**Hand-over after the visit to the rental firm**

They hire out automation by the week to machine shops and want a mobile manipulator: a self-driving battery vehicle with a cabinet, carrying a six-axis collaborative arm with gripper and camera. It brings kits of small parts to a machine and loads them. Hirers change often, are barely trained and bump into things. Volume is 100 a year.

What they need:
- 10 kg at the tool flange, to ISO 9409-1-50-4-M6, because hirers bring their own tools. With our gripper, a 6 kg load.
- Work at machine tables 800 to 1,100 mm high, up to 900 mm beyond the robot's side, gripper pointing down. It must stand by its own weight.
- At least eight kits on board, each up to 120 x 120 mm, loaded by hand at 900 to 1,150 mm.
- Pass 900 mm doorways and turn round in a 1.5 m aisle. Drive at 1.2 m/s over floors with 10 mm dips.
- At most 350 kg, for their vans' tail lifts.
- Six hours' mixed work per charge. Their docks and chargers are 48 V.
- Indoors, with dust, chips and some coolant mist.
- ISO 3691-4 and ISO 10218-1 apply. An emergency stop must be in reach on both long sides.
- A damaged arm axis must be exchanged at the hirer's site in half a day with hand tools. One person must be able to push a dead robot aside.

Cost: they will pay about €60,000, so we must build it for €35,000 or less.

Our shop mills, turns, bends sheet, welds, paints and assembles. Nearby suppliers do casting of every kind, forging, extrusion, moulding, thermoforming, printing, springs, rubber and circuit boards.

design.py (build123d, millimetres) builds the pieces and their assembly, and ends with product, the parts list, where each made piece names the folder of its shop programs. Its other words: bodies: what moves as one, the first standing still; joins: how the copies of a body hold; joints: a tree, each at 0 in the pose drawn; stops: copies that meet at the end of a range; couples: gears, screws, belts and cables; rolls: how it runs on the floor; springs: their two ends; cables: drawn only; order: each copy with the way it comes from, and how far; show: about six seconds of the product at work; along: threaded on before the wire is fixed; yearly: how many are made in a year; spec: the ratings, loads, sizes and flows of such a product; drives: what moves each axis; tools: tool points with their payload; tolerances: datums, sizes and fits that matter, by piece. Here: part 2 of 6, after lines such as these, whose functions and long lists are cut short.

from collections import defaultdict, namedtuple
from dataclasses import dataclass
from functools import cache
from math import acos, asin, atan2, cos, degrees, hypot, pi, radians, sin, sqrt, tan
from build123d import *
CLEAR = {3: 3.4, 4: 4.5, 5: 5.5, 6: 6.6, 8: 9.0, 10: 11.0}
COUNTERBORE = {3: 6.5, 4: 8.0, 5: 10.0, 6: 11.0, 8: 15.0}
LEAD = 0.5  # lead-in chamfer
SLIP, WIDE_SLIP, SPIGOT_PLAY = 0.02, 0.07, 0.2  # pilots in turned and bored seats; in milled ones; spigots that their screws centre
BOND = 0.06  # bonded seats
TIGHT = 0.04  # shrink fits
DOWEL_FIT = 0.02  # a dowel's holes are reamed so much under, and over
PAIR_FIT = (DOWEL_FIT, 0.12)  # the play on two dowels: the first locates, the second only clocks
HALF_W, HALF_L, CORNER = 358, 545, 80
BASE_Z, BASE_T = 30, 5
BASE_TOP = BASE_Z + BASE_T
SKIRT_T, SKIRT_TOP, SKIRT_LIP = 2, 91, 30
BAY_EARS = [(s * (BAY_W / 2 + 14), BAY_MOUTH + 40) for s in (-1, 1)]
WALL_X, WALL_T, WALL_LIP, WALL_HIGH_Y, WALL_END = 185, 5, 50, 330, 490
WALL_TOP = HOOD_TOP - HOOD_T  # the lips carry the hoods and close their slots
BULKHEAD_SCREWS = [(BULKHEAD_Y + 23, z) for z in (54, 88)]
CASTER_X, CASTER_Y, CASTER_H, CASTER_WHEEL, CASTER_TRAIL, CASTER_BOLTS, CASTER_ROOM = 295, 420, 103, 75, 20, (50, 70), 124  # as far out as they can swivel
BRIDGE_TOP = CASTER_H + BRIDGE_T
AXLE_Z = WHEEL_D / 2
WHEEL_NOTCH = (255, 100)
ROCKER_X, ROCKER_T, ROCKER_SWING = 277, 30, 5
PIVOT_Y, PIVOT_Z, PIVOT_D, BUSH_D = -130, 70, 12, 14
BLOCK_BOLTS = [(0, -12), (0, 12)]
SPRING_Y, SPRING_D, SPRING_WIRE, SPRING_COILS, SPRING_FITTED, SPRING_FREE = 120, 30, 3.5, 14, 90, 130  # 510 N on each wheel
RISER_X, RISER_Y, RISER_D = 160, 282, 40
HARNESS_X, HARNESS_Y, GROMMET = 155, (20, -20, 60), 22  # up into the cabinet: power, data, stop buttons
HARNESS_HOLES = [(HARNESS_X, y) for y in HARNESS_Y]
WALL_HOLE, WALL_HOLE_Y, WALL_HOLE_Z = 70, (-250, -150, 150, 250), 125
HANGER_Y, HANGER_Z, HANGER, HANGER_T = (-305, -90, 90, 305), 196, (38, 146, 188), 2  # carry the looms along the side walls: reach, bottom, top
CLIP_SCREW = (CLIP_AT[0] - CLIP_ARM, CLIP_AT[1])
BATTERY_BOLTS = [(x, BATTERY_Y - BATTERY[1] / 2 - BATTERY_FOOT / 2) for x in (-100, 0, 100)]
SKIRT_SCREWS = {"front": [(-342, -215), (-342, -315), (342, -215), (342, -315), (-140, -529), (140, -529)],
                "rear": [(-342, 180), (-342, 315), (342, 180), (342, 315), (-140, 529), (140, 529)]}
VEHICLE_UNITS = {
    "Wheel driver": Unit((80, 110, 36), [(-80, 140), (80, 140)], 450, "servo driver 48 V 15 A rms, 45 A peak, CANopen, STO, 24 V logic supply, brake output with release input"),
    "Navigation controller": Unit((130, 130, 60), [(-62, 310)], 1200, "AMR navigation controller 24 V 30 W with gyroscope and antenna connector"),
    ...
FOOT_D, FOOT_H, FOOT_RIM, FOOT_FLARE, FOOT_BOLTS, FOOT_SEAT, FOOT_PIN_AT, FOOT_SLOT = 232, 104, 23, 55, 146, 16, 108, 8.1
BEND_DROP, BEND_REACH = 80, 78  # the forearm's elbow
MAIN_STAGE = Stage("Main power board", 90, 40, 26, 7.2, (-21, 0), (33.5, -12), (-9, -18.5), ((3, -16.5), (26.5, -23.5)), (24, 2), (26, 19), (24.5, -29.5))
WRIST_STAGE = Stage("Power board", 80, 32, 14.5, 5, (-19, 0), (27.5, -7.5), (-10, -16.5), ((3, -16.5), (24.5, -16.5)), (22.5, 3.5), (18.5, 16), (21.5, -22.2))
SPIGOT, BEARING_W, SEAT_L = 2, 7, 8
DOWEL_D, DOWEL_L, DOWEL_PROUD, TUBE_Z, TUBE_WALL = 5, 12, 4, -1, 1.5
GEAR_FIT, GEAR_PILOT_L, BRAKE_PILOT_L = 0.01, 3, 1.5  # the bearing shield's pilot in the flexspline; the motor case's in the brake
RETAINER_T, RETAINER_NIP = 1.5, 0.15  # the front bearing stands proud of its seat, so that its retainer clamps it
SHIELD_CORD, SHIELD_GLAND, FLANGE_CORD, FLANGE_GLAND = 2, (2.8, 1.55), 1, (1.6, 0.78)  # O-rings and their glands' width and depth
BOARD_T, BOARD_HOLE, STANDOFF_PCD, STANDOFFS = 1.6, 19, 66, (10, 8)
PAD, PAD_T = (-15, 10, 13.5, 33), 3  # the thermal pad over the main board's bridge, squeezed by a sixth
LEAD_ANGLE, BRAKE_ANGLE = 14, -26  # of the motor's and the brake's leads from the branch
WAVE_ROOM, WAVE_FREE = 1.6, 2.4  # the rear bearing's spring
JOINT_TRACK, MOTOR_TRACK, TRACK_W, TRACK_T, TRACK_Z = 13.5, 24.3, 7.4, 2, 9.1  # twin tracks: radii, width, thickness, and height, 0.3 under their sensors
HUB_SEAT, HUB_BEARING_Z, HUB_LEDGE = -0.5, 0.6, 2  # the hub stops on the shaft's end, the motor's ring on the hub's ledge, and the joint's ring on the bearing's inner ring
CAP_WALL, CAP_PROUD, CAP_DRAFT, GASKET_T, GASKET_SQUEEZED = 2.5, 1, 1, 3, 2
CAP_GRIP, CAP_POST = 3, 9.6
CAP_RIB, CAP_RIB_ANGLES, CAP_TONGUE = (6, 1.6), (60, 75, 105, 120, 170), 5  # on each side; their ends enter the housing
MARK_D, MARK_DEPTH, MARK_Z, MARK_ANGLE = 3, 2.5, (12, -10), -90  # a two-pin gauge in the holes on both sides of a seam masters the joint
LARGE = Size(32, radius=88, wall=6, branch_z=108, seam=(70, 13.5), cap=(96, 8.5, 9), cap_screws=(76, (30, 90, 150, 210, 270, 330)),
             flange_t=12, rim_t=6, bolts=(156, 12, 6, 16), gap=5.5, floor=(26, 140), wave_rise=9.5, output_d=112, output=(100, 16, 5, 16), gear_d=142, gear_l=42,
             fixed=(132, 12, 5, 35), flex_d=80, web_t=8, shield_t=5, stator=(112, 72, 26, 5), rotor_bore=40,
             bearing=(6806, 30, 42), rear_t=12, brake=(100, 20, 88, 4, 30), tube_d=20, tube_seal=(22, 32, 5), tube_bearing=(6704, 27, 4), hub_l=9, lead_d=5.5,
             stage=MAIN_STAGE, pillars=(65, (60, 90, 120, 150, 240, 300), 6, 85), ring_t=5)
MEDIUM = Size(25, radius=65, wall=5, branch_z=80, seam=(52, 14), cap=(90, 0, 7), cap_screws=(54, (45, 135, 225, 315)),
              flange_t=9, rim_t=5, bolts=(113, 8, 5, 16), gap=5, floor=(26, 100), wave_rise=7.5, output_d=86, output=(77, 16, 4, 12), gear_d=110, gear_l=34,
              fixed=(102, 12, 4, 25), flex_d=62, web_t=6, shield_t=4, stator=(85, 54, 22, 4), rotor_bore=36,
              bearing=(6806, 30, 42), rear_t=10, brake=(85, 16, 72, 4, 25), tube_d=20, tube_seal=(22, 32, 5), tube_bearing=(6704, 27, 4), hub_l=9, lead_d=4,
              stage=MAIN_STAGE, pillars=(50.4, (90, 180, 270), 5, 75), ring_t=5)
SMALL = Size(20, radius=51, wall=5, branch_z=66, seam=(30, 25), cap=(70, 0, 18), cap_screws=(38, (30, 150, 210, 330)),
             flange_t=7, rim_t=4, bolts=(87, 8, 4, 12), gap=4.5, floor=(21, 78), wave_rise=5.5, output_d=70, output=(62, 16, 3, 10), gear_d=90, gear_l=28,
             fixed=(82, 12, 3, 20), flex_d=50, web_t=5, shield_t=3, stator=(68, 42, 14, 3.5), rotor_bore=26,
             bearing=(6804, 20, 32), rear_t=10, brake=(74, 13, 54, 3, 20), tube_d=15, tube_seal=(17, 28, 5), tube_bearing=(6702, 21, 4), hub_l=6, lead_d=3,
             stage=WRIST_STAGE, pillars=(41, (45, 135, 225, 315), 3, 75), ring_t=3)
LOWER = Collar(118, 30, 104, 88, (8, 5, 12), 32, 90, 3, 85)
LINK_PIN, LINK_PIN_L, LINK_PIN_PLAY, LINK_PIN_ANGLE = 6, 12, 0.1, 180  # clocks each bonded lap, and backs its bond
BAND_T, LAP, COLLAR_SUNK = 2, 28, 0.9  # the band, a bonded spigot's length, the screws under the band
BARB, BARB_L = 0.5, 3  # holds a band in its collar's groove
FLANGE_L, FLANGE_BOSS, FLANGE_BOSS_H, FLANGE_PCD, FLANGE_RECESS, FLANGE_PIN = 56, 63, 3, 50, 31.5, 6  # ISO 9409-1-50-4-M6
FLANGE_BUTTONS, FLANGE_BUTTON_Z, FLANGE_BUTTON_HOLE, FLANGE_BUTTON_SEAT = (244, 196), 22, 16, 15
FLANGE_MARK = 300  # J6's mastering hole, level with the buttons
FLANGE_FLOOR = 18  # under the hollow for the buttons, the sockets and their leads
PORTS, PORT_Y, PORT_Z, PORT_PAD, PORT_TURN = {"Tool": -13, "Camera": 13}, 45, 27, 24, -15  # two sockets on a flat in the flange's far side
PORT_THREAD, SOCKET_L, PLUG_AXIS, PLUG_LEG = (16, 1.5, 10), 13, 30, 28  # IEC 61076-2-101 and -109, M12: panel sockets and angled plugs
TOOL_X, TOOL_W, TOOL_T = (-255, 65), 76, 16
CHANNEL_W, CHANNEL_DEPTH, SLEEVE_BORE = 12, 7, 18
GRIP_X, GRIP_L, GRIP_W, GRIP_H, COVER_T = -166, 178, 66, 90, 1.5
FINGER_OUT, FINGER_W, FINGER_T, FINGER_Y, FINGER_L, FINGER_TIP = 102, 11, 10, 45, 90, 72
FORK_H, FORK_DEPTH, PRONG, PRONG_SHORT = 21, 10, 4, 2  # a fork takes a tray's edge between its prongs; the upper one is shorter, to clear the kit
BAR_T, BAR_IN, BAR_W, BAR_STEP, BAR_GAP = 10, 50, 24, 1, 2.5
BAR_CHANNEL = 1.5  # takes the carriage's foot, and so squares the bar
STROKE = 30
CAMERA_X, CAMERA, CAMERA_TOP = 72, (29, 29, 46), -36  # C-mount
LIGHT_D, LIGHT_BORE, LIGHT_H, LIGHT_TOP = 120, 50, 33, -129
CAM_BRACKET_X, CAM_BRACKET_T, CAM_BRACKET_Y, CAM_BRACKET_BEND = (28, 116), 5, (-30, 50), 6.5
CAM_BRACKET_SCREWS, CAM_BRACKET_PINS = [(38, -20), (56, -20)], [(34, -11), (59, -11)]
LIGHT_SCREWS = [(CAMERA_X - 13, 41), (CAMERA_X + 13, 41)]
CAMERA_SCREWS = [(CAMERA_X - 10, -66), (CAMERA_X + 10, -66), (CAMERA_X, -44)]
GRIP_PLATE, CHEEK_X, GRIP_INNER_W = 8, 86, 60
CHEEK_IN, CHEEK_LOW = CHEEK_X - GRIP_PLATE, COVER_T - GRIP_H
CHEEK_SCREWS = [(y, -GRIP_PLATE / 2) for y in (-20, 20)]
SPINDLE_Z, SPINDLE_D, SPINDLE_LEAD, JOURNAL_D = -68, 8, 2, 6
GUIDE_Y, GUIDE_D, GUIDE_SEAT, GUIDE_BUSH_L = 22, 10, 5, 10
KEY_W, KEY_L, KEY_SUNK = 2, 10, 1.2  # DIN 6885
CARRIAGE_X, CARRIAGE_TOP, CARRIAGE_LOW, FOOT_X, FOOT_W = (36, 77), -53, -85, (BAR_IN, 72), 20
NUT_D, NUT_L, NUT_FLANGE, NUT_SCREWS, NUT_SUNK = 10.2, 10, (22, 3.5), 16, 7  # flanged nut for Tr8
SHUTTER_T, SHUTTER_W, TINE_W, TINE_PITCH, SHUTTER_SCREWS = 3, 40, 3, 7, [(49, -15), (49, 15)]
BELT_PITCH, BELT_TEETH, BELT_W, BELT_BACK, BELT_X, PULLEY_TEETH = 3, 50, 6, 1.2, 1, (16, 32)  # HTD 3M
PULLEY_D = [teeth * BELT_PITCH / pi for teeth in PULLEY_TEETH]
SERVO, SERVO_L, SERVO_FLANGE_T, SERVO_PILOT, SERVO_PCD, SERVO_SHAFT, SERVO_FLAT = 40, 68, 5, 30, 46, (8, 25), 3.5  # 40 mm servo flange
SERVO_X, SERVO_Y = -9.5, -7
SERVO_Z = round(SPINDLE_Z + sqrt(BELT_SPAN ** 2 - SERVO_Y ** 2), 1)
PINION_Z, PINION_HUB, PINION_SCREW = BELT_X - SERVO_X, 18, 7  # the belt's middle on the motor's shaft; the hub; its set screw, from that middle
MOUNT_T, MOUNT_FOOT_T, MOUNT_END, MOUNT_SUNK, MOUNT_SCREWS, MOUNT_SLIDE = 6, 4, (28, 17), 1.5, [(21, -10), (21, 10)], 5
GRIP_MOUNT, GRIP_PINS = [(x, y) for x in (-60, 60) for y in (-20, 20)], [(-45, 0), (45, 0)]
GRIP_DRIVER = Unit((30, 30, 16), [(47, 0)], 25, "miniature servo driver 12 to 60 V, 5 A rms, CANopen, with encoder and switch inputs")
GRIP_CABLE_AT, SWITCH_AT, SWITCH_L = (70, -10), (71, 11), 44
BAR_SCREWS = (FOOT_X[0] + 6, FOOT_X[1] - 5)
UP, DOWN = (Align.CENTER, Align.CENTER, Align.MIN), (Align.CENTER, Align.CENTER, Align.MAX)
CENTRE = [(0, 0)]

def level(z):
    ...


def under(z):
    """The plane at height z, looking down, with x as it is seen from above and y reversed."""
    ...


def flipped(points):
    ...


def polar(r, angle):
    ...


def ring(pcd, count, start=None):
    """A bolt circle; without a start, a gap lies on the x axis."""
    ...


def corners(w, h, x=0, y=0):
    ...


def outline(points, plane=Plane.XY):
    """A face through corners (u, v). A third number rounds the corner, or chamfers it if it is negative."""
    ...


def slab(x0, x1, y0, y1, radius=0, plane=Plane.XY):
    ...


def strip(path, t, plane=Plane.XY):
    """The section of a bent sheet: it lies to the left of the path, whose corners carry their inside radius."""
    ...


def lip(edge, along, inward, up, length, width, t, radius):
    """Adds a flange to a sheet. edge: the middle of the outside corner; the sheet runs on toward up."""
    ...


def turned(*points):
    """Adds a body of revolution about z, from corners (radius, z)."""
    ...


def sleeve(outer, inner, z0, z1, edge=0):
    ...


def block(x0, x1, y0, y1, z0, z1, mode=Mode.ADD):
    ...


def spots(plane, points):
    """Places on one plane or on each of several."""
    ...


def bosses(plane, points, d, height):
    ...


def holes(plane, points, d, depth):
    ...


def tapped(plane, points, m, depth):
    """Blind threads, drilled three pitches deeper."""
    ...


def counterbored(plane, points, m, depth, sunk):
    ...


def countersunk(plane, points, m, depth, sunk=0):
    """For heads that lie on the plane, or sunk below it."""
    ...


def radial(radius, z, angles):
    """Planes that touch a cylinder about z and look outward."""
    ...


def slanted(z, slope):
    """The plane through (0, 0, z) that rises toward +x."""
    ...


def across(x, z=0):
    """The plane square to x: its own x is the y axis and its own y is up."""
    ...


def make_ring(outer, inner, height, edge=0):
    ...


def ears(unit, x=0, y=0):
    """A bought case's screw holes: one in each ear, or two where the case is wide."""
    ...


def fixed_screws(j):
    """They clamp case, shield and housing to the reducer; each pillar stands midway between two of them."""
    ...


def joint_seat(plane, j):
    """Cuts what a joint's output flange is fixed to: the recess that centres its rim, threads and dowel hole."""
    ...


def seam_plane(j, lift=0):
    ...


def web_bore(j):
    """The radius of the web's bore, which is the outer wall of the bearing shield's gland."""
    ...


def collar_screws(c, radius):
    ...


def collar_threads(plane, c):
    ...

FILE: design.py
def make_flexspline(j):
    """The reducer's fixed part: hat-shaped flexspline and outer ring of the crossed roller bearing. A recess in its brim centres the bearing shield."""
    r, race, cup, low = j.output_d / 2 + 0.04, j.gear_top - 0.42 * j.gear_l, j.flex_d / 2 + 0.1, j.gear_top - 0.65 * j.gear_l
    rim = (j.gear_d - WIDE_SLIP) / 2
    with BuildPart() as part:
        turned((cup, j.wave_z - 1), (cup + 1, j.wave_z - 1), (cup + 1, j.gear_top - 5), (r, j.gear_top - 5), (r, race + 4.03), (r + 3, race + 4.03), (r + 3, race - 4.03),
               (r, race - 4.03), (r, low), (rim, low, -LEAD), (rim, j.gear_top, -LEAD), (j.gear_pilot / 2, j.gear_top), (j.gear_pilot / 2, j.gear_top - 4),
               (cup, j.gear_top - 4))
        holes(level(j.gear_top), fixed_screws(j), j.fixed[2], 3.2 * j.fixed[2])
    return part.part


def make_wave_generator(j):
    """Cam and flexible bearing, with the hub that clamps the front bearing and runs in the shield's seal."""
    bore, hub, cam = j.bearing[1] / 2 - 0.5, j.hub_seal[0] / 2, j.wave_z + 0.33 * j.gear_l
    seat, floor = j.tube_seal[1] / 2, j.wave_z + j.tube_seal[2]
    with BuildPart() as part:
        turned((seat, j.wave_z, -0.3), (j.flex_d / 2, j.wave_z, -LEAD), (j.flex_d / 2, cam, -LEAD), (hub, cam), (hub, j.front_bearing, -0.8), (bore, j.front_bearing, -LEAD),
               (bore, floor), (seat, floor))
    return part.part


def rotor_blank(j):
    r, seat, bore = j.bearing[1] / 2 + 0.006, j.rotor_bore / 2 - BOND / 2, j.shaft_bore / 2
    nose, tail, shoulder, end = (j.bearing[1] - 1 + TIGHT) / 2, (j.tail_d - SLIP) / 2, j.front_bearing + BEARING_W, j.shaft_end
    collar = shoulder + RETAINER_T + 1
    with BuildPart() as part:
        turned((bore, j.nose_z), (nose, j.nose_z, -LEAD), (nose, j.front_bearing - 0.4), (r, j.front_bearing + 0.1), (r, shoulder), (r + 1.8, shoulder),
               (r + 1.8, collar), (j.rotor_bore / 2 + 1.5, collar, -0.3), (j.rotor_bore / 2 + 1.5, j.stack_z, -0.3), (seat, j.stack_z),
               (seat, j.rear_z - 1, -LEAD), (r + 1.8, j.rear_z - 1), (r + 1.8, j.rear_z), (r, j.rear_z), (r, j.rear_z + BEARING_W + 0.4),
               (tail, j.rear_z + BEARING_W + 1), (tail, end, -0.3), (bore, end))
    return part.part


def make_rotor_shaft(j):
    """Two flats drive the brake's disc."""
    with BuildPart() as part:
        add(rotor_blank(j))
        for s in (-1, 1):
            block(s * j.flats / 2, s * j.radius, -j.radius, j.radius, j.brake_z, j.ring_z, Mode.SUBTRACT)
    return part.part


def make_bearing_inner(j):
    return make_ring(j.bearing[1] + 3.8, j.bearing[1], BEARING_W, 0.3)


def make_bearing_outer(j):
    return make_ring(j.bearing[2], j.bearing[1] + 3.9, BEARING_W, 0.3)


def make_wave_spring(j):
    """Clings in the bearing's bore; drawn at its free height."""
    r, t = j.bearing[2] / 2 + TIGHT, 0.3
    crests = [(k * r / 2, (WAVE_FREE - t) * (k % 2) - (WAVE_FREE - WAVE_ROOM) / 2) for k in range(-3, 4)]
    with BuildPart() as part:
        extrude(outline(crests + [(x, z + t) for x, z in crests[::-1]], Plane.XZ), 2 * r, both=True)
        revolve(slab(r - 2.2, r, -1, WAVE_FREE + 1, plane=Plane.XZ), Axis.Z, mode=Mode.INTERSECT)
    return part.part


def retainer_screws(j):
    return ring(j.bearing[2] + 6.6, 4)


def make_bearing_retainer(j):
    """Clamps the front bearing's outer ring, which so takes the reducer's thrust both ways."""
    with BuildPart() as part:
        sleeve(j.bearing[2] + 13.2, j.bearing[2] - 3, 0, RETAINER_T)
        holes(level(RETAINER_T), retainer_screws(j), CLEAR[3], RETAINER_T)
    return part.part


def hub_seal_z(j):
    return j.front_bearing - 2 - j.hub_seal[2]


def make_bearing_shield(j):
    """Centres the rotor in the flexspline itself, and closes the grease room with an O-ring and a shaft seal."""
    seat, top, spigot, rim = j.bearing[2] / 2, j.shield_top + SPIGOT - RETAINER_NIP, j.stator[0] / 2 - SLIP / 2, j.gear_d / 2 - 0.5
    pilot, end, step, gland = (j.gear_pilot - GEAR_FIT) / 2, j.gear_top - GEAR_PILOT_L, web_bore(j) - SPIGOT_PLAY, j.gear_top + SHIELD_GLAND[1]
    seal, low, floor = j.hub_seal[1] / 2, hub_seal_z(j), hub_seal_z(j) + j.hub_seal[2]
    with BuildPart() as part:
        turned((seal, low, -LEAD), (seal + 4, low, -LEAD), (seal + 4, end), (pilot, end, -LEAD), (pilot, gland), (step, gland), (step, j.web_top), (rim, j.web_top, -LEAD),
               (rim, j.shield_top, -LEAD), (spigot, j.shield_top), (spigot, top, -LEAD), (seat, top, -LEAD), (seat, j.front_bearing), (seat - 2, j.front_bearing),
               (seat - 2, floor), (seal, floor))
        holes(level(j.shield_top), fixed_screws(j), CLEAR[j.fixed[2]], j.shield_t)
        tapped(level(top), retainer_screws(j), 3, 7.5)
    return part.part


def lead_hole(j):
    """Where the motor's leads leave its case."""
    return radial(j.case_d / 2, j.rear_z - 3.2, [LEAD_ANGLE])


def lead_hole_d(j):
    return max(5, j.lead_d + 0.5)


def pillar_points(j):
    return [polar(j.pillars[0], a) for a in j.pillars[1]]


def make_motor_case(j):
    """A spigot on its back centres the brake, and with it the encoders' sensors."""
    bore, seat, rim, flange = j.stator[0] / 2, j.bearing[2] / 2, j.gear_d / 2 - 0.5, j.case_flange
    stack_top, spring, pilot, top = j.stack_z + j.stator[2], j.rear_z + BEARING_W + WAVE_ROOM, (j.brake_pilot - SLIP) / 2, j.brake_z + BRAKE_PILOT_L
    with BuildPart() as part:
        turned((bore, j.shield_top, -LEAD), (rim, j.shield_top, -LEAD), (rim, flange, -LEAD), (j.case_d / 2, flange), (j.case_d / 2, j.brake_z, -LEAD), (pilot, j.brake_z),
               (pilot, top, -0.3), (seat - 2.5, top, -0.3), (seat - 2.5, spring), (seat, spring), (seat, j.rear_z, -LEAD), (bore - 1.5, j.rear_z), (bore - 1.5, stack_top),
               (bore, stack_top))
        holes(level(flange), fixed_screws(j), CLEAR[j.fixed[2]], j.case_flange_t)
        holes(level(flange), pillar_points(j), j.pillars[2], j.case_flange_t)
        holes(level(j.brake_z), ring(j.brake[2], 3, 0), j.brake[3], j.rear_t)
        holes(lead_hole(j), CENTRE, lead_hole_d(j), 6)
    return part.part


def make_stator(j):
    outer, bore, stack, turns = j.stator
    r, low, top = outer / 2 - BOND / 2, j.stack_z, j.stack_z + stack
    with BuildPart() as part:
        turned((bore / 2, low), (bore / 2 + 2, low), (bore / 2 + 2, low - turns, 1.5), (r - 3, low - turns, 1.5), (r - 3, low), (r, low, -LEAD), (r, top, -LEAD),
               (r - 3, top), (r - 3, top + turns, 1.5), (bore / 2 + 2, top + turns, 1.5), (bore / 2 + 2, top), (bore / 2, top))
    return part.part


def make_rotor(j):
    with BuildPart() as part:
        sleeve(j.stator[1] - 1.2, j.rotor_bore, j.stack_z, j.stack_z + j.stator[2], LEAD)
    return part.part


def make_brake(j):
    """Spring-applied brake: friction plate, armature and coil body."""
    outer, length, pcd, m, _ = j.brake
    hub, disc = j.bearing[1] / 2 + 3, pcd / 2 - m
    with BuildPart() as part:
        turned((j.brake_pilot / 2, j.brake_z), (outer / 2, j.brake_z, -LEAD), (outer / 2, j.brake_top, -LEAD), (hub, j.brake_top), (hub, j.brake_z + 5.1), (disc, j.brake_z + 5.1),
               (disc, j.brake_z + 1.9), (j.brake_pilot / 2, j.brake_z + 1.9))
        holes(level(j.brake_top), ring(pcd, 3, 0), CLEAR[m], length)
        holes(level(j.brake_top), ring(STANDOFF_PCD, 3), 3, 6.5)
    return part.part


def make_brake_disc(j):
    bore, hub, disc, z = j.bearing[1] / 2 - 0.5, j.bearing[1] / 2 + 2.5, j.brake[2] / 2 - j.brake[3] - 0.5, j.brake_z
    with BuildPart() as part:
        turned((bore, z + 0.5), (hub, z + 0.5), (hub, z + 2), (disc, z + 2), (disc, z + 5), (hub, z + 5), (hub, z + 6), (bore, z + 6))
        for s in (-1, 1):
            block(s * (j.flats / 2 + 0.05), s * (bore + 0.5), -5, 5, z + 0.5, z + 6)
    return part.part


def make_encoder_hub(j):
    """Goes over the shaft's ground tail until it stops on the shaft's end. It carries the motor's ring on a ledge, and the tube's bearing; z = 0 is the back of the brake."""
    skirt, lip_r, seat, pilot = j.bearing[1] / 2 + 2.3, j.shaft_bore / 2 + 0.25, (j.tube_bearing[1] - 0.01) / 2, MOTOR_TRACK - (TRACK_W + SLIP) / 2
    low, ledge, mouth, shoulder = HUB_SEAT - j.hub_l, TRACK_Z - TRACK_T, HUB_BEARING_Z + j.tube_bearing[2], j.tube_bearing[1] / 2 - 1
    with BuildPart() as part:
        turned((j.tail_d / 2, low, -0.3), (skirt, low, -0.3), (skirt, 2), (pilot + HUB_LEDGE, 2, -0.3), (pilot + HUB_LEDGE, ledge), (pilot, ledge), (pilot, TRACK_Z - 0.5, -0.3),
               (pilot - 2.5, TRACK_Z - 0.5), (pilot - 2.5, mouth), (seat, mouth, -0.3), (seat, HUB_BEARING_Z), (shoulder, HUB_BEARING_Z), (shoulder, HUB_BEARING_Z - 0.3),
               (lip_r, HUB_BEARING_Z - 0.3), (lip_r, HUB_SEAT), (j.tail_d / 2, HUB_SEAT))
    return part.part


def make_motor_encoder():
    """Nonius magnet ring on a steel carrier. The field of its 1.28 mm poles dies out within 2 mm."""
    with BuildPart() as part:
        sleeve(2 * MOTOR_TRACK + TRACK_W, 2 * MOTOR_TRACK - TRACK_W, TRACK_Z - TRACK_T, TRACK_Z)
    return part.part


def make_joint_encoder(j):
    """Its nose rests on the inner ring of the tube's bearing, which sets its track level with the motor's."""
    bore, outer, low = j.tube_d / 2, JOINT_TRACK + TRACK_W / 2, HUB_BEARING_Z + j.tube_bearing[2]
    with BuildPart() as part:
        turned((bore, low), (bore + 1.1, low), (bore + 1.1, low + 0.8), (outer, low + 0.8, -0.3), (outer, TRACK_Z), (bore, TRACK_Z))
    return part.part


def board_notches(stage):
    """Centres and diameter of the notches for a wrist's pillars."""
    return pillar_points(SMALL) * (stage is WRIST_STAGE), 8


def make_drive_board(stage=WRIST_STAGE):
    """The outline of a power board; the control board has that of the wrist's. Cables pass its flat and its hole."""
    notches, notch_d = board_notches(stage)
    with BuildPart() as part:
        Cylinder(stage.d / 2, BOARD_T, align=UP)
        block(stage.flat, stage.d, -stage.d, stage.d, 0, BOARD_T, Mode.SUBTRACT)
        holes(level(BOARD_T), CENTRE, BOARD_HOLE, BOARD_T)
        holes(level(BOARD_T), ring(STANDOFF_PCD, 3), 3.2, BOARD_T)
        if notches:
            holes(level(BOARD_T), notches, notch_d, BOARD_T)
    return part.part


def make_thermal_pad():
    with BuildPart() as part:
        block(*PAD, 0, PAD_T)
    return part.part


def cap_points(j):
    return [polar(j.cap_screws[0], a) for a in j.cap_screws[1]]


def make_cap_ring(j):
    """Stands on the motor case's pillars, clear of the boards, and takes the cap's screws; the cables pass its gap.
    Over a main power board it is the heat sink: its tongue lies on the bridge's pad, and the pillars lead the heat to the housing."""
    cooled = j.stage is MAIN_STAGE
    inner, outer, gap = (j.stage.d / 2 + 1, j.gear_d / 2 - 1, 28) if cooled else (STANDOFF_PCD / 2, j.stage.d / 2, 14.5)
    with BuildPart() as part:
        with BuildSketch():
            Circle(outer)
            for radius, angles, m in ((*j.cap_screws, 3), j.pillars[:3]):
                for angle in angles:
                    with Locations(polar(radius / 2, angle)):
                        SlotCenterToCenter(radius, 2 * m + 2, rotation=angle)
            Circle(inner, mode=Mode.SUBTRACT)
            with Locations(*pillar_points(j)):
                Circle(j.ring_t + (2 if cooled else 1))
            with Locations((j.radius, 0)):
                Rectangle(2 * j.radius, 2 * gap, mode=Mode.SUBTRACT)
            if cooled:
                with Locations(((PAD[0] + PAD[1]) / 2 - 3, (PAD[2] + inner + 2) / 2)):
                    RectangleRounded(PAD[1] - PAD[0] + 8, inner + 4 - PAD[2], 2)
        extrude(amount=j.ring_t)
        holes(level(j.ring_t), pillar_points(j), CLEAR[j.pillars[2]], j.ring_t)
        holes(level(j.ring_t), cap_points(j), 3, j.ring_t)
    return part.part


def cap_body(j, inset):
    height, slope, edge = j.cap
    r, lean = j.radius + CAP_PROUD - inset, tan(radians(CAP_DRAFT))
    with BuildPart() as part:
        with Locations((0, 0, j.branch_z + j.seam[0])):
            Cone(r + height * lean, r - height * lean, 2 * height, rotation=(0, 0, 180))
        split(bisect_by=slanted(j.branch_z + height, slope).offset(-inset), keep=Keep.BOTTOM)
        fillet(part.faces().sort_by(Axis.Z)[-1].edges(), edge - inset)
    return part.part


def cap_seat(j):
    """The height of the cap screws' heads."""
    return j.ring_top + CAP_GRIP


def cap_posts(j, z, d):
    """Cones that widen from each screw toward the crown."""
    with BuildPart() as part:
        with Locations(*spots(level(z), cap_points(j))):
            Cone(d / 2, d / 2 + j.radius * tan(radians(0.6)), j.radius, align=UP)
    return part.part


def rib_row(j, reach):
    """Drafted blades from under the seam to over the crown, out to a radius."""
    inner, half = j.register - SPIGOT_PLAY - CAP_RIB[0], CAP_RIB[1] / 2
    with BuildPart() as part:
        for angle in (s * a for a in CAP_RIB_ANGLES for s in (-1, 1)):
            tip = j.branch_z + j.seam[0] + polar(j.register, angle)[0] * tan(radians(j.seam[1])) - CAP_TONGUE
            extrude(slab(inner, reach, -half, half, plane=level(tip).rotated((0, 0, angle))), j.cap[0], dir=(0, 0, 1), taper=-0.6)
    return part.part


@cache
def cap_ribs(j):
    """Ribs down the cap's wall. Each runs on past the rim as a tongue that bears in the housing's mouth."""
    with BuildPart() as part:
        add(rib_row(j, j.radius + 2))
        split(bisect_by=seam_plane(j, GASKET_SQUEEZED), keep=Keep.TOP)
        add(rib_row(j, j.register - SPIGOT_PLAY))
        add(cap_body(j, CAP_WALL / 2), mode=Mode.INTERSECT)
    return part.part


def cap_room(j):
    with BuildPart() as part:
        add(cap_body(j, CAP_WALL))
        add(cap_posts(j, j.ring_top, CAP_POST), mode=Mode.SUBTRACT)
    return part.part


def make_cap(j):
    with BuildPart() as part:
        add(cap_body(j, 0))
        add(cap_room(j), mode=Mode.SUBTRACT)
        split(bisect_by=seam_plane(j, GASKET_SQUEEZED), keep=Keep.TOP)
        add(cap_posts(j, j.ring_top, CAP_POST) & cap_body(j, CAP_WALL))
        add(cap_ribs(j))
        add(cap_posts(j, cap_seat(j), COUNTERBORE[3]), mode=Mode.SUBTRACT)
        holes(level(cap_seat(j)), cap_points(j), CLEAR[3], CAP_GRIP)
    return part.part


def make_cap_gasket(j):
    """Self-adhesive; lies on the seam plane."""
    stretch = 1 / cos(radians(j.seam[1]))
    with BuildPart() as part:
        with BuildSketch():
            Ellipse((j.radius + CAP_PROUD + 0.5) * stretch, j.radius + CAP_PROUD + 0.5)
            Ellipse((j.register + 0.5) * stretch, j.register + 0.5, mode=Mode.SUBTRACT)
        extrude(amount=GASKET_T)
    return part.part


# ================================================================ arm: links
def foot_slots():
    return [(0, -FOOT_PIN_AT), (0, FOOT_PIN_AT)]


def foot_hollow():
    """The foot's inside, from its opening to the rim"""
    r, roof = LARGE.radius, FOOT_H - LARGE.floor[0]
    return [(LARGE.floor[1] / 2, roof), (r - 9, roof, 4), (r - 7, FOOT_FLARE - 12, 20), (r + 3, 12, 10), (r + 3.5, 0)]


def seat_section(j, z):
    """A joint's seat in a turned link, from outside in."""
    return (j.rim_d / 2, z, -LEAD), (j.rim_d / 2, z - j.rim_t), (j.floor[1] / 2, z - j.rim_t)


def foot_blank():
    r, j = FOOT_D / 2, LARGE
    with BuildPart() as part:
        turned(*foot_hollow(), (r, 0, -LEAD), (r, FOOT_RIM, 2), (j.radius, FOOT_FLARE, 45), (j.radius, FOOT_H), *seat_section(j, FOOT_H))
    return part.part


def foot_mark():
    return radial(LARGE.radius, FOOT_H + MARK_Z[1], [MARK_ANGLE + 180])


def make_foot():
    j = LARGE
    with BuildPart() as part:
        add(foot_blank())
        holes(foot_mark(), CENTRE, MARK_D, MARK_DEPTH)
        joint_seat(level(FOOT_H), j)
        counterbored(level(FOOT_H), corners(FOOT_BOLTS, FOOT_BOLTS), 8, FOOT_H, FOOT_H - FOOT_SEAT)
        with BuildSketch():
            with Locations(*[(0, y * (1 + 10 / FOOT_PIN_AT)) for _, y in foot_slots()]):
                SlotCenterToCenter(20, FOOT_SLOT, rotation=90)
        extrude(amount=FOOT_H, mode=Mode.SUBTRACT)
    return part.part


def collar_pin(c):
    return radial(c.seat / 2, c.band_l + c.flare + LAP / 2, [LINK_PIN_ANGLE])


def make_collar(c):
    """Flares from a tube to the spigot that it is screwed to; z = 0 is the spigot's shoulder."""
    skirt, top, spigot = c.band_d / 2 - BAND_T, c.band_l + c.flare, c.seat / 2 - 1.5 * BOND
    with BuildPart() as part:
        turned((c.spigot_d / 2, 0, -LEAD), (skirt - BARB, 0), (skirt - BARB, BARB_L - BARB), (skirt, BARB_L), (skirt, c.band_l + 1),
               (c.tube_d / 2, c.band_l + 0.6 * c.flare, 1.25 * c.flare), (c.tube_d / 2, top), (spigot, top),
               (spigot, top + LAP, -LEAD), (spigot - 4, top + LAP, -LEAD), (spigot - 4, c.band_l + 0.62 * c.flare), (c.spigot_d / 2 - 1, c.band_l - 2), (c.spigot_d / 2, c.band_l - 2))
        countersunk(collar_screws(c, skirt), CENTRE, c.screws[1], skirt - c.spigot_d / 2 + 1, COLLAR_SUNK)
        holes(collar_pin(c), CENTRE, LINK_PIN - DOWEL_FIT, LINK_PIN_L)
    return part.part


def make_band(c):
    """Hides the collar's screws. Warmed to 70 C, it slides on and off by hand; cold, its barb holds in the collar's groove."""
    outer, inner = c.band_d / 2, c.band_d / 2 - BAND_T + WIDE_SLIP
    with BuildPart() as part:
        turned((inner - BARB, 0), (outer, 0), (outer, c.band_l), (inner, c.band_l), (inner, BARB_L), (inner - BARB, BARB_L - BARB))
    return part.part


def tube_pins(c, length):
    """On one line, which sets the joints at the tube's ends parallel."""
    return [seat for z in (LAP / 2, length - LAP / 2) for seat in radial(c.tube_d / 2, z, [LINK_PIN_ANGLE])]


def make_tube(c, length):
    """Both ends are faced and bored."""
    outer, bore, seat, depth = c.tube_d / 2, c.tube_d / 2 - c.tube_wall, c.seat / 2, LAP + 1
    with BuildPart() as part:
        turned((seat, 0, -LEAD), (outer, 0), (outer, length), (seat, length, -LEAD), (seat, length - depth), (bore, length - depth - 1), (bore, depth + 1), (seat, depth))
        holes(tube_pins(c, length), CENTRE, LINK_PIN + LINK_PIN_PLAY, 2 * c.tube_wall)
    return part.part


@cache
def bend_body(inset):
    """A quarter bend from the elbow joint's face, z = 0, to the forearm's collar."""
    with BuildPart() as part:
        for k in range(9):
            a = radians(90 * k / 8)
            with BuildSketch(Plane((BEND_REACH * (1 - cos(a)), 0, -BEND_DROP * sin(a)), x_dir=(cos(a), 0, sin(a)), z_dir=(sin(a), 0, -cos(a)))):
                Circle(MEDIUM.radius + (LOWER.band_d / 2 - MEDIUM.radius) * k / 8 - inset)
        loft()
    return part.part


BEND_END = Plane((BEND_REACH, 0, -BEND_DROP), x_dir=(0, 0, 1), z_dir=(1, 0, 0))


@cache
def bend_room(past=1):
    with BuildPart() as part:
        add(bend_body(MEDIUM.wall))
        split(bisect_by=level(-MEDIUM.floor[0]), keep=Keep.BOTTOM)
        split(bisect_by=BEND_END.offset(-8), keep=Keep.BOTTOM)
        bosses(BEND_END.offset(-12), CENTRE, LOWER.spigot_bore, LOWER.band_l + 9 + past)
        bosses(level(-MEDIUM.floor[0] - 2), CENTRE, MEDIUM.floor[1], MEDIUM.floor[0] + 2 + past)
    return part.part


def elbow_mark():
    return radial(MEDIUM.radius, MARK_Z[1], [MARK_ANGLE + 180])


def make_elbow():
    with BuildPart() as part:
        add(bend_body(0))
        bosses(BEND_END, CENTRE, LOWER.spigot_d - SPIGOT_PLAY, LOWER.band_l - 3)
        chamfer(part.edges().filter_by(GeomType.CIRCLE).sort_by(Axis.X)[-1], LEAD)
        add(bend_room(), mode=Mode.SUBTRACT)
        joint_seat(level(0), MEDIUM)
        holes(elbow_mark(), CENTRE, MARK_D, MARK_DEPTH)
        collar_threads(BEND_END, LOWER)
    return part.part


# ================================================================ tool
def flange_buttons():
    return radial(SMALL.radius, -FLANGE_L + FLANGE_BUTTON_Z, FLANGE_BUTTONS)


def flange_mark():
    return radial(SMALL.radius, -FLANGE_L + FLANGE_BUTTON_Z, [FLANGE_MARK])


def flange_ports():
    """Their x axes point down, as the plugs' legs do."""
    return [Plane(Rot(0, 0, PORT_TURN) * Location(Plane((x, PORT_Y, PORT_Z - FLANGE_L), x_dir=(0, 0, -1), z_dir=(0, 1, 0)))) for x in PORTS.values()]


def flange_blank():
    j, low = SMALL, -FLANGE_L
    with BuildPart() as part:
        turned((0, low + 6), (FLANGE_RECESS / 2, low + 6), (FLANGE_RECESS / 2, low, -LEAD), (FLANGE_BOSS / 2, low, -LEAD), (FLANGE_BOSS / 2, low + FLANGE_BOSS_H),
               (j.radius, low + FLANGE_BOSS_H, -1), (j.radius, 0), *seat_section(j, 0), (j.floor[1] / 2, low + FLANGE_FLOOR, 1), (0, low + FLANGE_FLOOR))
    return part.part


def make_tool_flange():
    """z = 0 is the last joint's face."""
    j, low = SMALL, -FLANGE_L
    with BuildPart() as part:
        add(flange_blank())
        joint_seat(level(0), j)
        tapped(under(low), ring(FLANGE_PCD, 4), 6, 10)
        holes(under(low), [(FLANGE_PCD / 2, 0)], FLANGE_PIN, 7)
        holes(flange_buttons(), CENTRE, FLANGE_BUTTON_HOLE, FLANGE_BUTTON_SEAT)
        with Locations(*spots(flange_buttons(), [(0, 0, -FLANGE_BUTTON_SEAT)])):
            Cone(0, FLANGE_BUTTON_HOLE / 2, 0.3 * FLANGE_BUTTON_HOLE, align=DOWN, mode=Mode.SUBTRACT)  # the drill's point
        holes(flange_mark(), CENTRE, MARK_D, MARK_DEPTH)
        with Locations(Rot(0, 0, PORT_TURN)):
            block(-j.radius, j.radius, PORT_Y, j.radius + 1, low + PORT_Z - PORT_PAD / 2, low + PORT_Z + PORT_PAD / 2, Mode.SUBTRACT)
        holes(flange_ports(), CENTRE, PORT_THREAD[0], PORT_THREAD[2] + 4)
    return part.part


def make_flange_button():
    with BuildPart() as part:
        turned((0, -14), (FLANGE_BUTTON_HOLE / 2 - BOND / 2, -14), (FLANGE_BUTTON_HOLE / 2 - BOND / 2, 0.3, -LEAD), (6.3, 0.3), (6.3, -0.5), (5.8, -0.5), (5.8, 0.3), (0, 0.3))
    return part.part


def make_tool_socket():
    """M12 panel socket; z = 0 is the flat that it is screwed into."""
    with BuildPart() as part:
        bosses(under(0), CENTRE, PORT_THREAD[0], PORT_THREAD[2])
        with BuildSketch():
            RegularPolygon(9, 6, major_radius=False)
        extrude(amount=4)
        bosses(level(4), CENTRE, 14.5, SOCKET_L - 4)
        holes(level(SOCKET_L), CENTRE, 12, 9)
    return part.part


def make_tool_plug():
    """Angled M12 plug with a knurled coupling screw, in its socket's frame."""
    with BuildPart() as part:
        turned((0, SOCKET_L - 8), (6, SOCKET_L - 8, -LEAD), (6, SOCKET_L), (7.5, SOCKET_L, -LEAD), (7.5, SOCKET_L + 11, -LEAD), (6.5, SOCKET_L + 11), (6.5, PLUG_AXIS + 7, 1), (0, PLUG_AXIS + 7))
        bosses(across(0, PLUG_AXIS), CENTRE, 11, PLUG_LEG)
    return part.part


def dowel_pair(plane, points, depth):
    for at, play in zip(points, PAIR_FIT):
        holes(plane, [at], DOWEL_D + play, depth)


def grip_points(points):
    return [(GRIP_X + x, y) for x, y in points]


def make_tool_plate():
    """z = 0 is the tool flange's face."""
    with BuildPart() as part:
        block(*TOOL_X, -TOOL_W / 2, TOOL_W / 2, -TOOL_T, 0)
        holes(level(0), CENTRE, FLANGE_RECESS, 4)
        holes(level(0), [(FLANGE_PCD / 2, 0)], FLANGE_PIN - DOWEL_FIT, TOOL_T)
        counterbored(under(-TOOL_T), ring(FLANGE_PCD, 4), 6, TOOL_T, 7)
        tapped(under(-TOOL_T), flipped(grip_points(GRIP_MOUNT) + CAM_BRACKET_SCREWS), 4, 10)
        holes(under(-TOOL_T), flipped(grip_points(GRIP_PINS) + CAM_BRACKET_PINS), DOWEL_D - DOWEL_FIT, DOWEL_L - DOWEL_PROUD)
        with BuildSketch(level(-TOOL_T)):
            with Locations((GRIP_X + GRIP_CABLE_AT[0], GRIP_CABLE_AT[1] + TOOL_W / 2)):
                SlotCenterToCenter(TOOL_W, CHANNEL_W, rotation=90)
        extrude(amount=CHANNEL_DEPTH, mode=Mode.SUBTRACT)
    return part.part


def make_gripper_base():
    """z = 0 is the tool plate's underside, as for all of the gripper. A channel squares the motor's mount."""
    low = under(-GRIP_PLATE)
    with BuildPart() as part:
        block(-CHEEK_IN, CHEEK_IN, -GRIP_INNER_W / 2, GRIP_INNER_W / 2, -GRIP_PLATE, 0)
        block(SERVO_X - WIDE_SLIP / 2, MOUNT_END[0] + WIDE_SLIP / 2, -GRIP_W, GRIP_W, -GRIP_PLATE, MOUNT_SUNK - GRIP_PLATE, Mode.SUBTRACT)
        tapped([Plane((s * CHEEK_IN, 0, 0), x_dir=(0, s, 0), z_dir=(s, 0, 0)) for s in (-1, 1)], CHEEK_SCREWS, 3, 9.5)
        countersunk(level(0), [SWITCH_AT], 3, GRIP_PLATE)
        counterbored(low, GRIP_MOUNT, 4, GRIP_PLATE, 4.5)
        holes(low, MOUNT_SCREWS + ears(GRIP_DRIVER, *GRIP_DRIVER.at[0]), 4, GRIP_PLATE)
        dowel_pair(level(0), GRIP_PINS, GRIP_PLATE)
        holes(level(0), [GRIP_CABLE_AT], CHANNEL_W, GRIP_PLATE)
    return part.part


GUIDES = [(-GUIDE_Y, SPINDLE_Z), (GUIDE_Y, SPINDLE_Z)]


def make_gripper_cheek():
    face = across(CHEEK_X)
    with BuildPart() as part:
        block(CHEEK_IN, CHEEK_X, -GRIP_INNER_W / 2, GRIP_INNER_W / 2, CHEEK_LOW, 0)
        holes(across(CHEEK_IN).reverse(), flipped(GUIDES), GUIDE_D, GUIDE_SEAT)
        holes(face, [(0, SPINDLE_Z)], JOURNAL_D + 2, GRIP_PLATE)
        countersunk(face, CHEEK_SCREWS, 3, GRIP_PLATE)
        tapped(under(CHEEK_LOW), cover_screws()[1:], 3, 6)
    return part.part


def nut_seat():
    """The floor of the carriage's counterbore, looking toward the middle."""
    return Plane((CARRIAGE_X[0] + NUT_SUNK, 0, SPINDLE_Z), x_dir=(0, 1, 0), z_dir=(-1, 0, 0))

def make_carriage():
    """A bush at each end of each bore takes the forks' moment."""
    (x0, x1), w, sole = CARRIAGE_X, GRIP_INNER_W / 2, -GRIP_H - BAR_GAP - BAR_CHANNEL
    half = [(16, CARRIAGE_TOP, 3), (w, SPINDLE_Z + 7, 3), (w, CARRIAGE_LOW)]
    with BuildPart() as part:
        extrude(outline(half + [(-p[0], *p[1:]) for p in half[::-1]], across(x0)), x1 - x0, dir=(1, 0, 0))
        block(*FOOT_X, -FOOT_W / 2, FOOT_W / 2, sole, CARRIAGE_LOW)
        holes(across(x1), GUIDES, GUIDE_D + 2, x1 - x0)
        holes(across(x1), [(0, SPINDLE_Z)], NUT_D, x1 - x0)
        holes(nut_seat().offset(NUT_SUNK), CENTRE, NUT_FLANGE[0] + 1, NUT_SUNK)
        tapped(nut_seat(), ring(NUT_SCREWS, 4), 3, 6)
        tapped(under(sole), [(x, 0) for x in BAR_SCREWS], 4, 9.5)
        tapped(under(CARRIAGE_LOW), SHUTTER_SCREWS, 3, 6.5)
    return part.part


def make_shutter():
    """Lies over the cover's slot ahead of the carriage's foot, and keeps fingers out of it. The tines of the two jaws pass between each other."""
    tip = FOOT_X[0] - STROKE - 2
    root, end = 2 * STROKE - tip + 0.5, SHUTTER_SCREWS[0][0] + 6
    with BuildPart() as part:
        with BuildSketch(level(CARRIAGE_LOW)):
            with Locations(((root + end) / 2, 0)):
                RectangleRounded(end - root, SHUTTER_W, 2)
            with Locations((FOOT_X[0] - 0.5, 0)):
                Rectangle(end, FOOT_W + 1, align=(Align.MIN, Align.CENTER), mode=Mode.SUBTRACT)
            with Locations(((tip + root) / 2, -TINE_PITCH / 4)), GridLocations(0, TINE_PITCH, 1, 4):
                Rectangle(root - tip, TINE_W)
        extrude(amount=-SHUTTER_T)
        countersunk(under(CARRIAGE_LOW - SHUTTER_T), SHUTTER_SCREWS, 3, SHUTTER_T)
    return part.part


def make_spindle():
    """Tr8 x 2, right-handed on one side and left-handed on the other; along z. A 3 mm key in its end opens the jaws without power."""
    end = CHEEK_IN - 1.1
    with BuildPart() as part:
        turned((0, -CHEEK_X + 1), (JOURNAL_D / 2 - 0.02, -CHEEK_X + 1, -0.3), (JOURNAL_D / 2 - 0.02, -end), (SPINDLE_D / 2, -end), (SPINDLE_D / 2, end), (JOURNAL_D / 2 - 0.02, end),
               (JOURNAL_D / 2 - 0.02, CHEEK_X - 1, -0.3), (0, CHEEK_X - 1))
        add(make_spindle_key(), mode=Mode.SUBTRACT)
        with BuildSketch(level(CHEEK_X - 1)):
            RegularPolygon(1.5, 6, major_radius=False)
        extrude(amount=-4, mode=Mode.SUBTRACT)
    return part.part


def make_spindle_key():
    with BuildPart() as part:
        with BuildSketch(across(SPINDLE_D / 2 - KEY_SUNK)):
            SlotOverall(KEY_L, KEY_W, rotation=90)
        extrude(amount=KEY_W)
    return part.part


def make_spindle_nut():
    d, t = NUT_FLANGE
    with BuildPart() as part:
        sleeve(NUT_D - SLIP, SPINDLE_D + 0.1, -NUT_L, t + 1.5)
        sleeve(d, SPINDLE_D + 0.1, 0, t)
        holes(level(t), ring(NUT_SCREWS, 4), CLEAR[3], t)
    return part.part


def make_gripper_motor():
    """40 mm servo motor with its encoder; z = 0 is its flange's face."""
    w, bore = SERVO / 2, SERVO_SHAFT[0] + 0.1
    with BuildPart() as part:
        extrude(slab(-w, w, -w, w, 3), SERVO_FLANGE_T, dir=(0, 0, -1))
        extrude(slab(-w, w, -w, w, -13), SERVO_L, dir=(0, 0, -1))
        bosses(level(0), CENTRE, SERVO_PILOT - SLIP, 2.5)
        holes(level(0), ring(SERVO_PCD, 4), CLEAR[4], SERVO_FLANGE_T)
        holes(level(2.5), CENTRE, bore, 20)
        holes(level(-9.95), CENTRE, 2 * bore, 30.1)
    return part.part


def make_motor_shaft():
    d, length = SERVO_SHAFT
    with BuildPart() as part:
        turned((0, -40), (d, -40), (d, -10), (d / 2, -10), (d / 2, length, -LEAD), (0, length))
        block(SERVO_FLAT, d, -d, d, length - 15, length, Mode.SUBTRACT)
    return part.part


def make_motor_mount():
    """Slides across in the base's channel to tension the belt."""
    top, face, (end, side) = MOUNT_SUNK - GRIP_PLATE, across(SERVO_X + MOUNT_T), MOUNT_END
    with BuildPart() as part:
        block(SERVO_X, SERVO_X + MOUNT_T, SERVO_Y - SERVO / 2, side, SERVO_Z - SERVO / 2, top)
        block(SERVO_X, end, SERVO_Y - SERVO / 2, side, top - MOUNT_FOOT_T, top)
        holes(face, [(SERVO_Y, SERVO_Z)], SERVO_PILOT, MOUNT_T)
        holes(face, [(SERVO_Y + y, SERVO_Z + z) for y, z in ring(SERVO_PCD, 4)], 4, MOUNT_T)
        with BuildSketch(level(top)):
            with Locations(*MOUNT_SCREWS):
                SlotCenterToCenter(MOUNT_SLIDE, CLEAR[4], rotation=90)
        extrude(amount=-MOUNT_FOOT_T, mode=Mode.SUBTRACT)
    return part.part


def pulley_r(k):
    """To the tips of the teeth, which lie under the belt's cords."""
    return round(PULLEY_D[k] / 2 - 0.38, 2)


def pulley_teeth(k, z0, z1):
    bosses(level(z0), CENTRE, 2 * pulley_r(k), z1 - z0)
    holes(level(z1), ring(2 * pulley_r(k) - 0.6, PULLEY_TEETH[k]), 1.9, z1 - z0)


def make_motor_pulley():
    """Flanged, with a set screw on the shaft's flat; z = 0 is the belt's middle."""
    half = BELT_W / 2 + 0.2
    with BuildPart() as part:
        pulley_teeth(0, -half, half)
        bosses(under(-half), CENTRE, PINION_HUB, 0.8)
        bosses(level(half), CENTRE, PINION_HUB, PINION_SCREW + 3 - half)
        holes(level(2 * PINION_SCREW), CENTRE, SERVO_SHAFT[0] + SLIP, 4 * PINION_SCREW)
        holes(across(PINION_HUB / 2, PINION_SCREW), CENTRE, 3, PINION_HUB / 2)
    return part.part


def make_spindle_pulley():
    with BuildPart() as part:
        pulley_teeth(1, -KEY_L / 2, KEY_L / 2)
        holes(level(KEY_L), CENTRE, SPINDLE_D + BOND, 2 * KEY_L)
        block(0, SPINDLE_D / 2 + 1, -KEY_W / 2 - SLIP / 2, KEY_W / 2 + SLIP / 2, -KEY_L, KEY_L, Mode.SUBTRACT)
    return part.part


def make_belt():
    """About the spindle, with the motor on its x axis. Its teeth are left off"""
    span = hypot(SERVO_Y, SERVO_Z - SPINDLE_Z)
    slope = degrees(asin((pulley_r(1) - pulley_r(0)) / span))
    with BuildPart() as part:
        for rise, mode in ((BELT_BACK, Mode.ADD), (0, Mode.SUBTRACT)):
            with BuildSketch():
                with BuildLine():
                    large = CenterArc((0, 0), pulley_r(1) + rise, 90 - slope, 180 + 2 * slope)
                    small = CenterArc((span, 0), pulley_r(0) + rise, slope - 90, 180 - 2 * slope)
                    Line(large @ 1, small @ 0)
                    Line(small @ 1, large @ 0)
                make_face()
            extrude(amount=BELT_W / 2, both=True, mode=mode)
    return part.part


def make_jaw_switch():
    with BuildPart() as part:
        block(-6, 6, -4, 4, -SWITCH_L, 0)
        holes(level(0), CENTRE, 3, 6)
    return part.part


def cover_slots():
    return [(s * (sum(FOOT_X) - STROKE) / 2, 0) for s in (-1, 1)]


def cover_screws():
    return [(s * (CHEEK_X - GRIP_PLATE / 2), 0) for s in (-1, 1)]


def make_gripper_cover():
    w, l, t = GRIP_W / 2, GRIP_L / 2, COVER_T
    with BuildPart() as part:
        extrude(slab(-l, l, -w, w, 2 * t), GRIP_H, dir=(0, 0, -1))
        chamfer(part.faces().sort_by(Axis.Z)[0].edges(), 0.8)
        extrude(slab(t - l, l - t, t - w, w - t, t), GRIP_H - t, dir=(0, 0, -1), mode=Mode.SUBTRACT)
        with BuildSketch(level(-GRIP_H)):
            with Locations(*cover_slots()):
                RectangleRounded(FOOT_X[1] - FOOT_X[0] + STROKE + 2, FOOT_W + 1.5, 1)
        extrude(amount=t, mode=Mode.SUBTRACT)
        holes(under(-GRIP_H), cover_screws(), CLEAR[3], t)
        holes(across(l), [(0, SPINDLE_Z)], JOURNAL_D, t)  # for the key
    return part.part


def finger_points():
    return [(FINGER_OUT - FINGER_W / 2, s * (FINGER_Y - FINGER_T / 2)) for s in (-1, 1)]


def make_finger_bar():
    top, root = -GRIP_H - BAR_GAP, FINGER_OUT - FINGER_W
    with BuildPart() as part:
        extrude(outline([(BAR_IN, -BAR_W / 2), (root, -BAR_W / 2, 5), (root, -FINGER_Y), (FINGER_OUT, -FINGER_Y), (FINGER_OUT, FINGER_Y), (root, FINGER_Y), (root, BAR_W / 2, 5),
                         (BAR_IN, BAR_W / 2)], level(top)), BAR_T, dir=(0, 0, -1))
        for s in (-1, 1):
            block(root, FINGER_OUT, s * (FINGER_Y - FINGER_T), s * FINGER_Y, top - BAR_T, top - BAR_T + BAR_STEP, Mode.SUBTRACT)
        half = (FOOT_W + WIDE_SLIP) / 2
        extrude(slab(BAR_IN - 5, FOOT_X[1] + 5, -half, half, 4.5, level(top)), BAR_CHANNEL, dir=(0, 0, -1), mode=Mode.SUBTRACT)
        counterbored(under(top - BAR_T), [(x, 0) for x in BAR_SCREWS], 4, BAR_T, 4.5)
        countersunk(level(top), finger_points(), 4, BAR_T)
    return part.part


def make_finger():
    """z = 0 is its top; the fork points to -x."""
    w, tip, low = FINGER_W / 2, FINGER_TIP - FINGER_OUT + FINGER_W / 2, -FINGER_L
    root, short, upper, lower = tip + FORK_DEPTH, tip + PRONG_SHORT, low + FORK_H - PRONG, low + PRONG
    with BuildPart() as part:
        extrude(outline([(w, 0), (-w, 0), (-w, low + FORK_H, 3.5), (short, low + FORK_H), (short, upper, -1), (root, upper, 2.5), (root, lower, 2.5), (tip, lower, -1), (tip, low), (w, low)],
                        Plane.XZ), FINGER_T / 2, both=True)
        tapped(level(0), CENTRE, 4, 9)
    return part.part


def make_camera_bracket():
    (x0, x1), (front, back), t, r, web = CAM_BRACKET_X, CAM_BRACKET_Y, CAM_BRACKET_T, CAM_BRACKET_BEND, CAMERA[1] / 2
    with BuildPart() as part:
        block(x0, x1, web, web + t, LIGHT_TOP + t + r, -TOOL_T - t - r)
        lip(((x0 + TOOL_X[1]) / 2, web + t, -TOOL_T), (1, 0, 0), (0, -1, 0), (0, 0, -1), TOOL_X[1] - x0, web + t - front, t, r)
        lip((CAMERA_X, web, LIGHT_TOP), (1, 0, 0), (0, 1, 0), (0, 0, 1), 46, back - web, t, r)
        holes(level(-TOOL_T), CAM_BRACKET_SCREWS, CLEAR[4] + 0.5, t)
        dowel_pair(level(-TOOL_T), CAM_BRACKET_PINS, t)
        holes(level(LIGHT_TOP + t), LIGHT_SCREWS, CLEAR[4] + 0.5, t)
        holes(Plane.XZ.offset(-web), CAMERA_SCREWS, CLEAR[3] + 0.2, t)
    return part.part


def make_camera():
    """29 mm machine vision camera; z = 0 is its top."""
    w, d, h = CAMERA
    with BuildPart() as part:
        extrude(slab(-w / 2, w / 2, -d / 2, d / 2, 1.5), h, dir=(0, 0, -1))
        holes(under(-h), CENTRE, 25.4, 5)
        holes(Plane.XZ.offset(-d / 2).reverse(), [(x - CAMERA_X, CAMERA_TOP - z) for x, z in CAMERA_SCREWS], 3, 6)
    return part.part


def make_lens():
    with BuildPart() as part:
        r = CAMERA[1] / 2 - 0.5
        turned((0, 4), (12.7, 4), (12.7, 0), (r - 1, 0), (r - 1, -5), (r, -6), (r, -26), (r - 1, -26), (r - 1, -29), (r, -29), (r, -48), (r - 2, -48), (r - 2, -45), (0, -44))
    return part.part


def make_ring_light():
    with BuildPart() as part:
        turned((LIGHT_BORE / 2, 0), (LIGHT_D / 2, 0, -1), (LIGHT_D / 2, -LIGHT_H, -1), (LIGHT_D / 2 - 4, -LIGHT_H), (LIGHT_BORE / 2 + 3, -LIGHT_H + 14), (LIGHT_BORE / 2, -LIGHT_H + 14))
        holes(level(0), [(x - CAMERA_X, y) for x, y in LIGHT_SCREWS], 4, 9)
    return part.part


def make_centring_sleeve():
    return make_ring(FLANGE_RECESS - SLIP, SLEEVE_BORE, 9.8, LEAD)


# ================================================================ vehicle (drawn in place)
def casters():
    return corners(2 * CASTER_X, 2 * CASTER_Y)


def risers():
    return corners(2 * RISER_X, 2 * RISER_Y)


def base_threads():
    """The M4 holes of the base plate."""
    return [p for u in VEHICLE_UNITS.values() for at in u.at for p in ears(u, *at)] + BAY_EARS + SKIRT_SCREWS["front"] + SKIRT_SCREWS["rear"] + [CLIP_SCREW]


def base_bolts():
    return [(s * ROCKER_X + x, PIVOT_Y + y) for s in (-1, 1) for x, y in BLOCK_BOLTS] + [(s * ROCKER_X, SPRING_Y) for s in (-1, 1)]


def make_base_plate():
    inset, top = SKIRT_T + 2, level(BASE_TOP)
    with BuildPart() as part:
        with BuildSketch(level(BASE_Z)):
            RectangleRounded(2 * (HALF_W - inset), 2 * (HALF_L - inset), CORNER - inset)
            with Locations(*[(s * (WHEEL_NOTCH[0] + 100), 0) for s in (-1, 1)]):
                RectangleRounded(200, 2 * WHEEL_NOTCH[1], 8, mode=Mode.SUBTRACT)
            with Locations(*corners(2 * CASTER_X + CASTER_ROOM, 2 * CASTER_Y)):
                SlotCenterToCenter(CASTER_ROOM, CASTER_ROOM, mode=Mode.SUBTRACT)
        extrude(amount=BASE_T)
        holes(top, base_threads(), 4, BASE_T)
        holes(top, base_bolts(), CLEAR[8], BASE_T)
        holes(top, BATTERY_BOLTS, 5, BASE_T)
    return part.part


def make_side_wall():
    face, bend = across(WALL_X), WALL_TOP - 2 * WALL_T
    with BuildPart() as part:
        half = [(WALL_END, BASE_TOP), (WALL_END, BRIDGE_TOP + 6, 3), (WALL_HIGH_Y, BRIDGE_TOP + 6, 10), (WALL_HIGH_Y, bend)]
        extrude(outline(half + [(-p[0], *p[1:]) for p in half[::-1]], face), WALL_T, dir=(-1, 0, 0))
        lip((WALL_X, 0, WALL_TOP), (0, 1, 0), (-1, 0, 0), (0, 0, -1), 2 * WALL_HIGH_Y, WALL_LIP, WALL_T, WALL_T)
        extrude(slab(-48, 48, AXLE_Z - 46, AXLE_Z + 50, 20, face), WALL_T, dir=(-1, 0, 0), mode=Mode.SUBTRACT)
        holes(face, [(y, WALL_HOLE_Z) for y in WALL_HOLE_Y], WALL_HOLE, WALL_T)
        holes(face, [(y, HANGER_Z) for y in HANGER_Y], 4, WALL_T)
        holes(face, [(s * y, z) for y, z in BULKHEAD_SCREWS for s in (-1, 1)], 5, WALL_T)
        holes(level(WALL_TOP), risers()[2:], CLEAR[10], WALL_T)
        holes(level(WALL_TOP), HARNESS_HOLES, GROMMET, WALL_T)
    return part.part


def make_cable_hanger():
    """On the right side wall, at y = 0; the cables are laid in through the gap at its top."""
    wall, (reach, low, high) = WALL_X - WALL_T, HANGER
    with BuildPart() as part:
        extrude(strip([(wall - 12, high), (wall - reach, high, 2), (wall - reach, low, 2), (wall, low, 2), (wall, HANGER_Z + 6)], HANGER_T, Plane.XZ), 5, both=True)
        holes(across(wall), [(0, HANGER_Z)], CLEAR[4], HANGER_T)
    return part.part
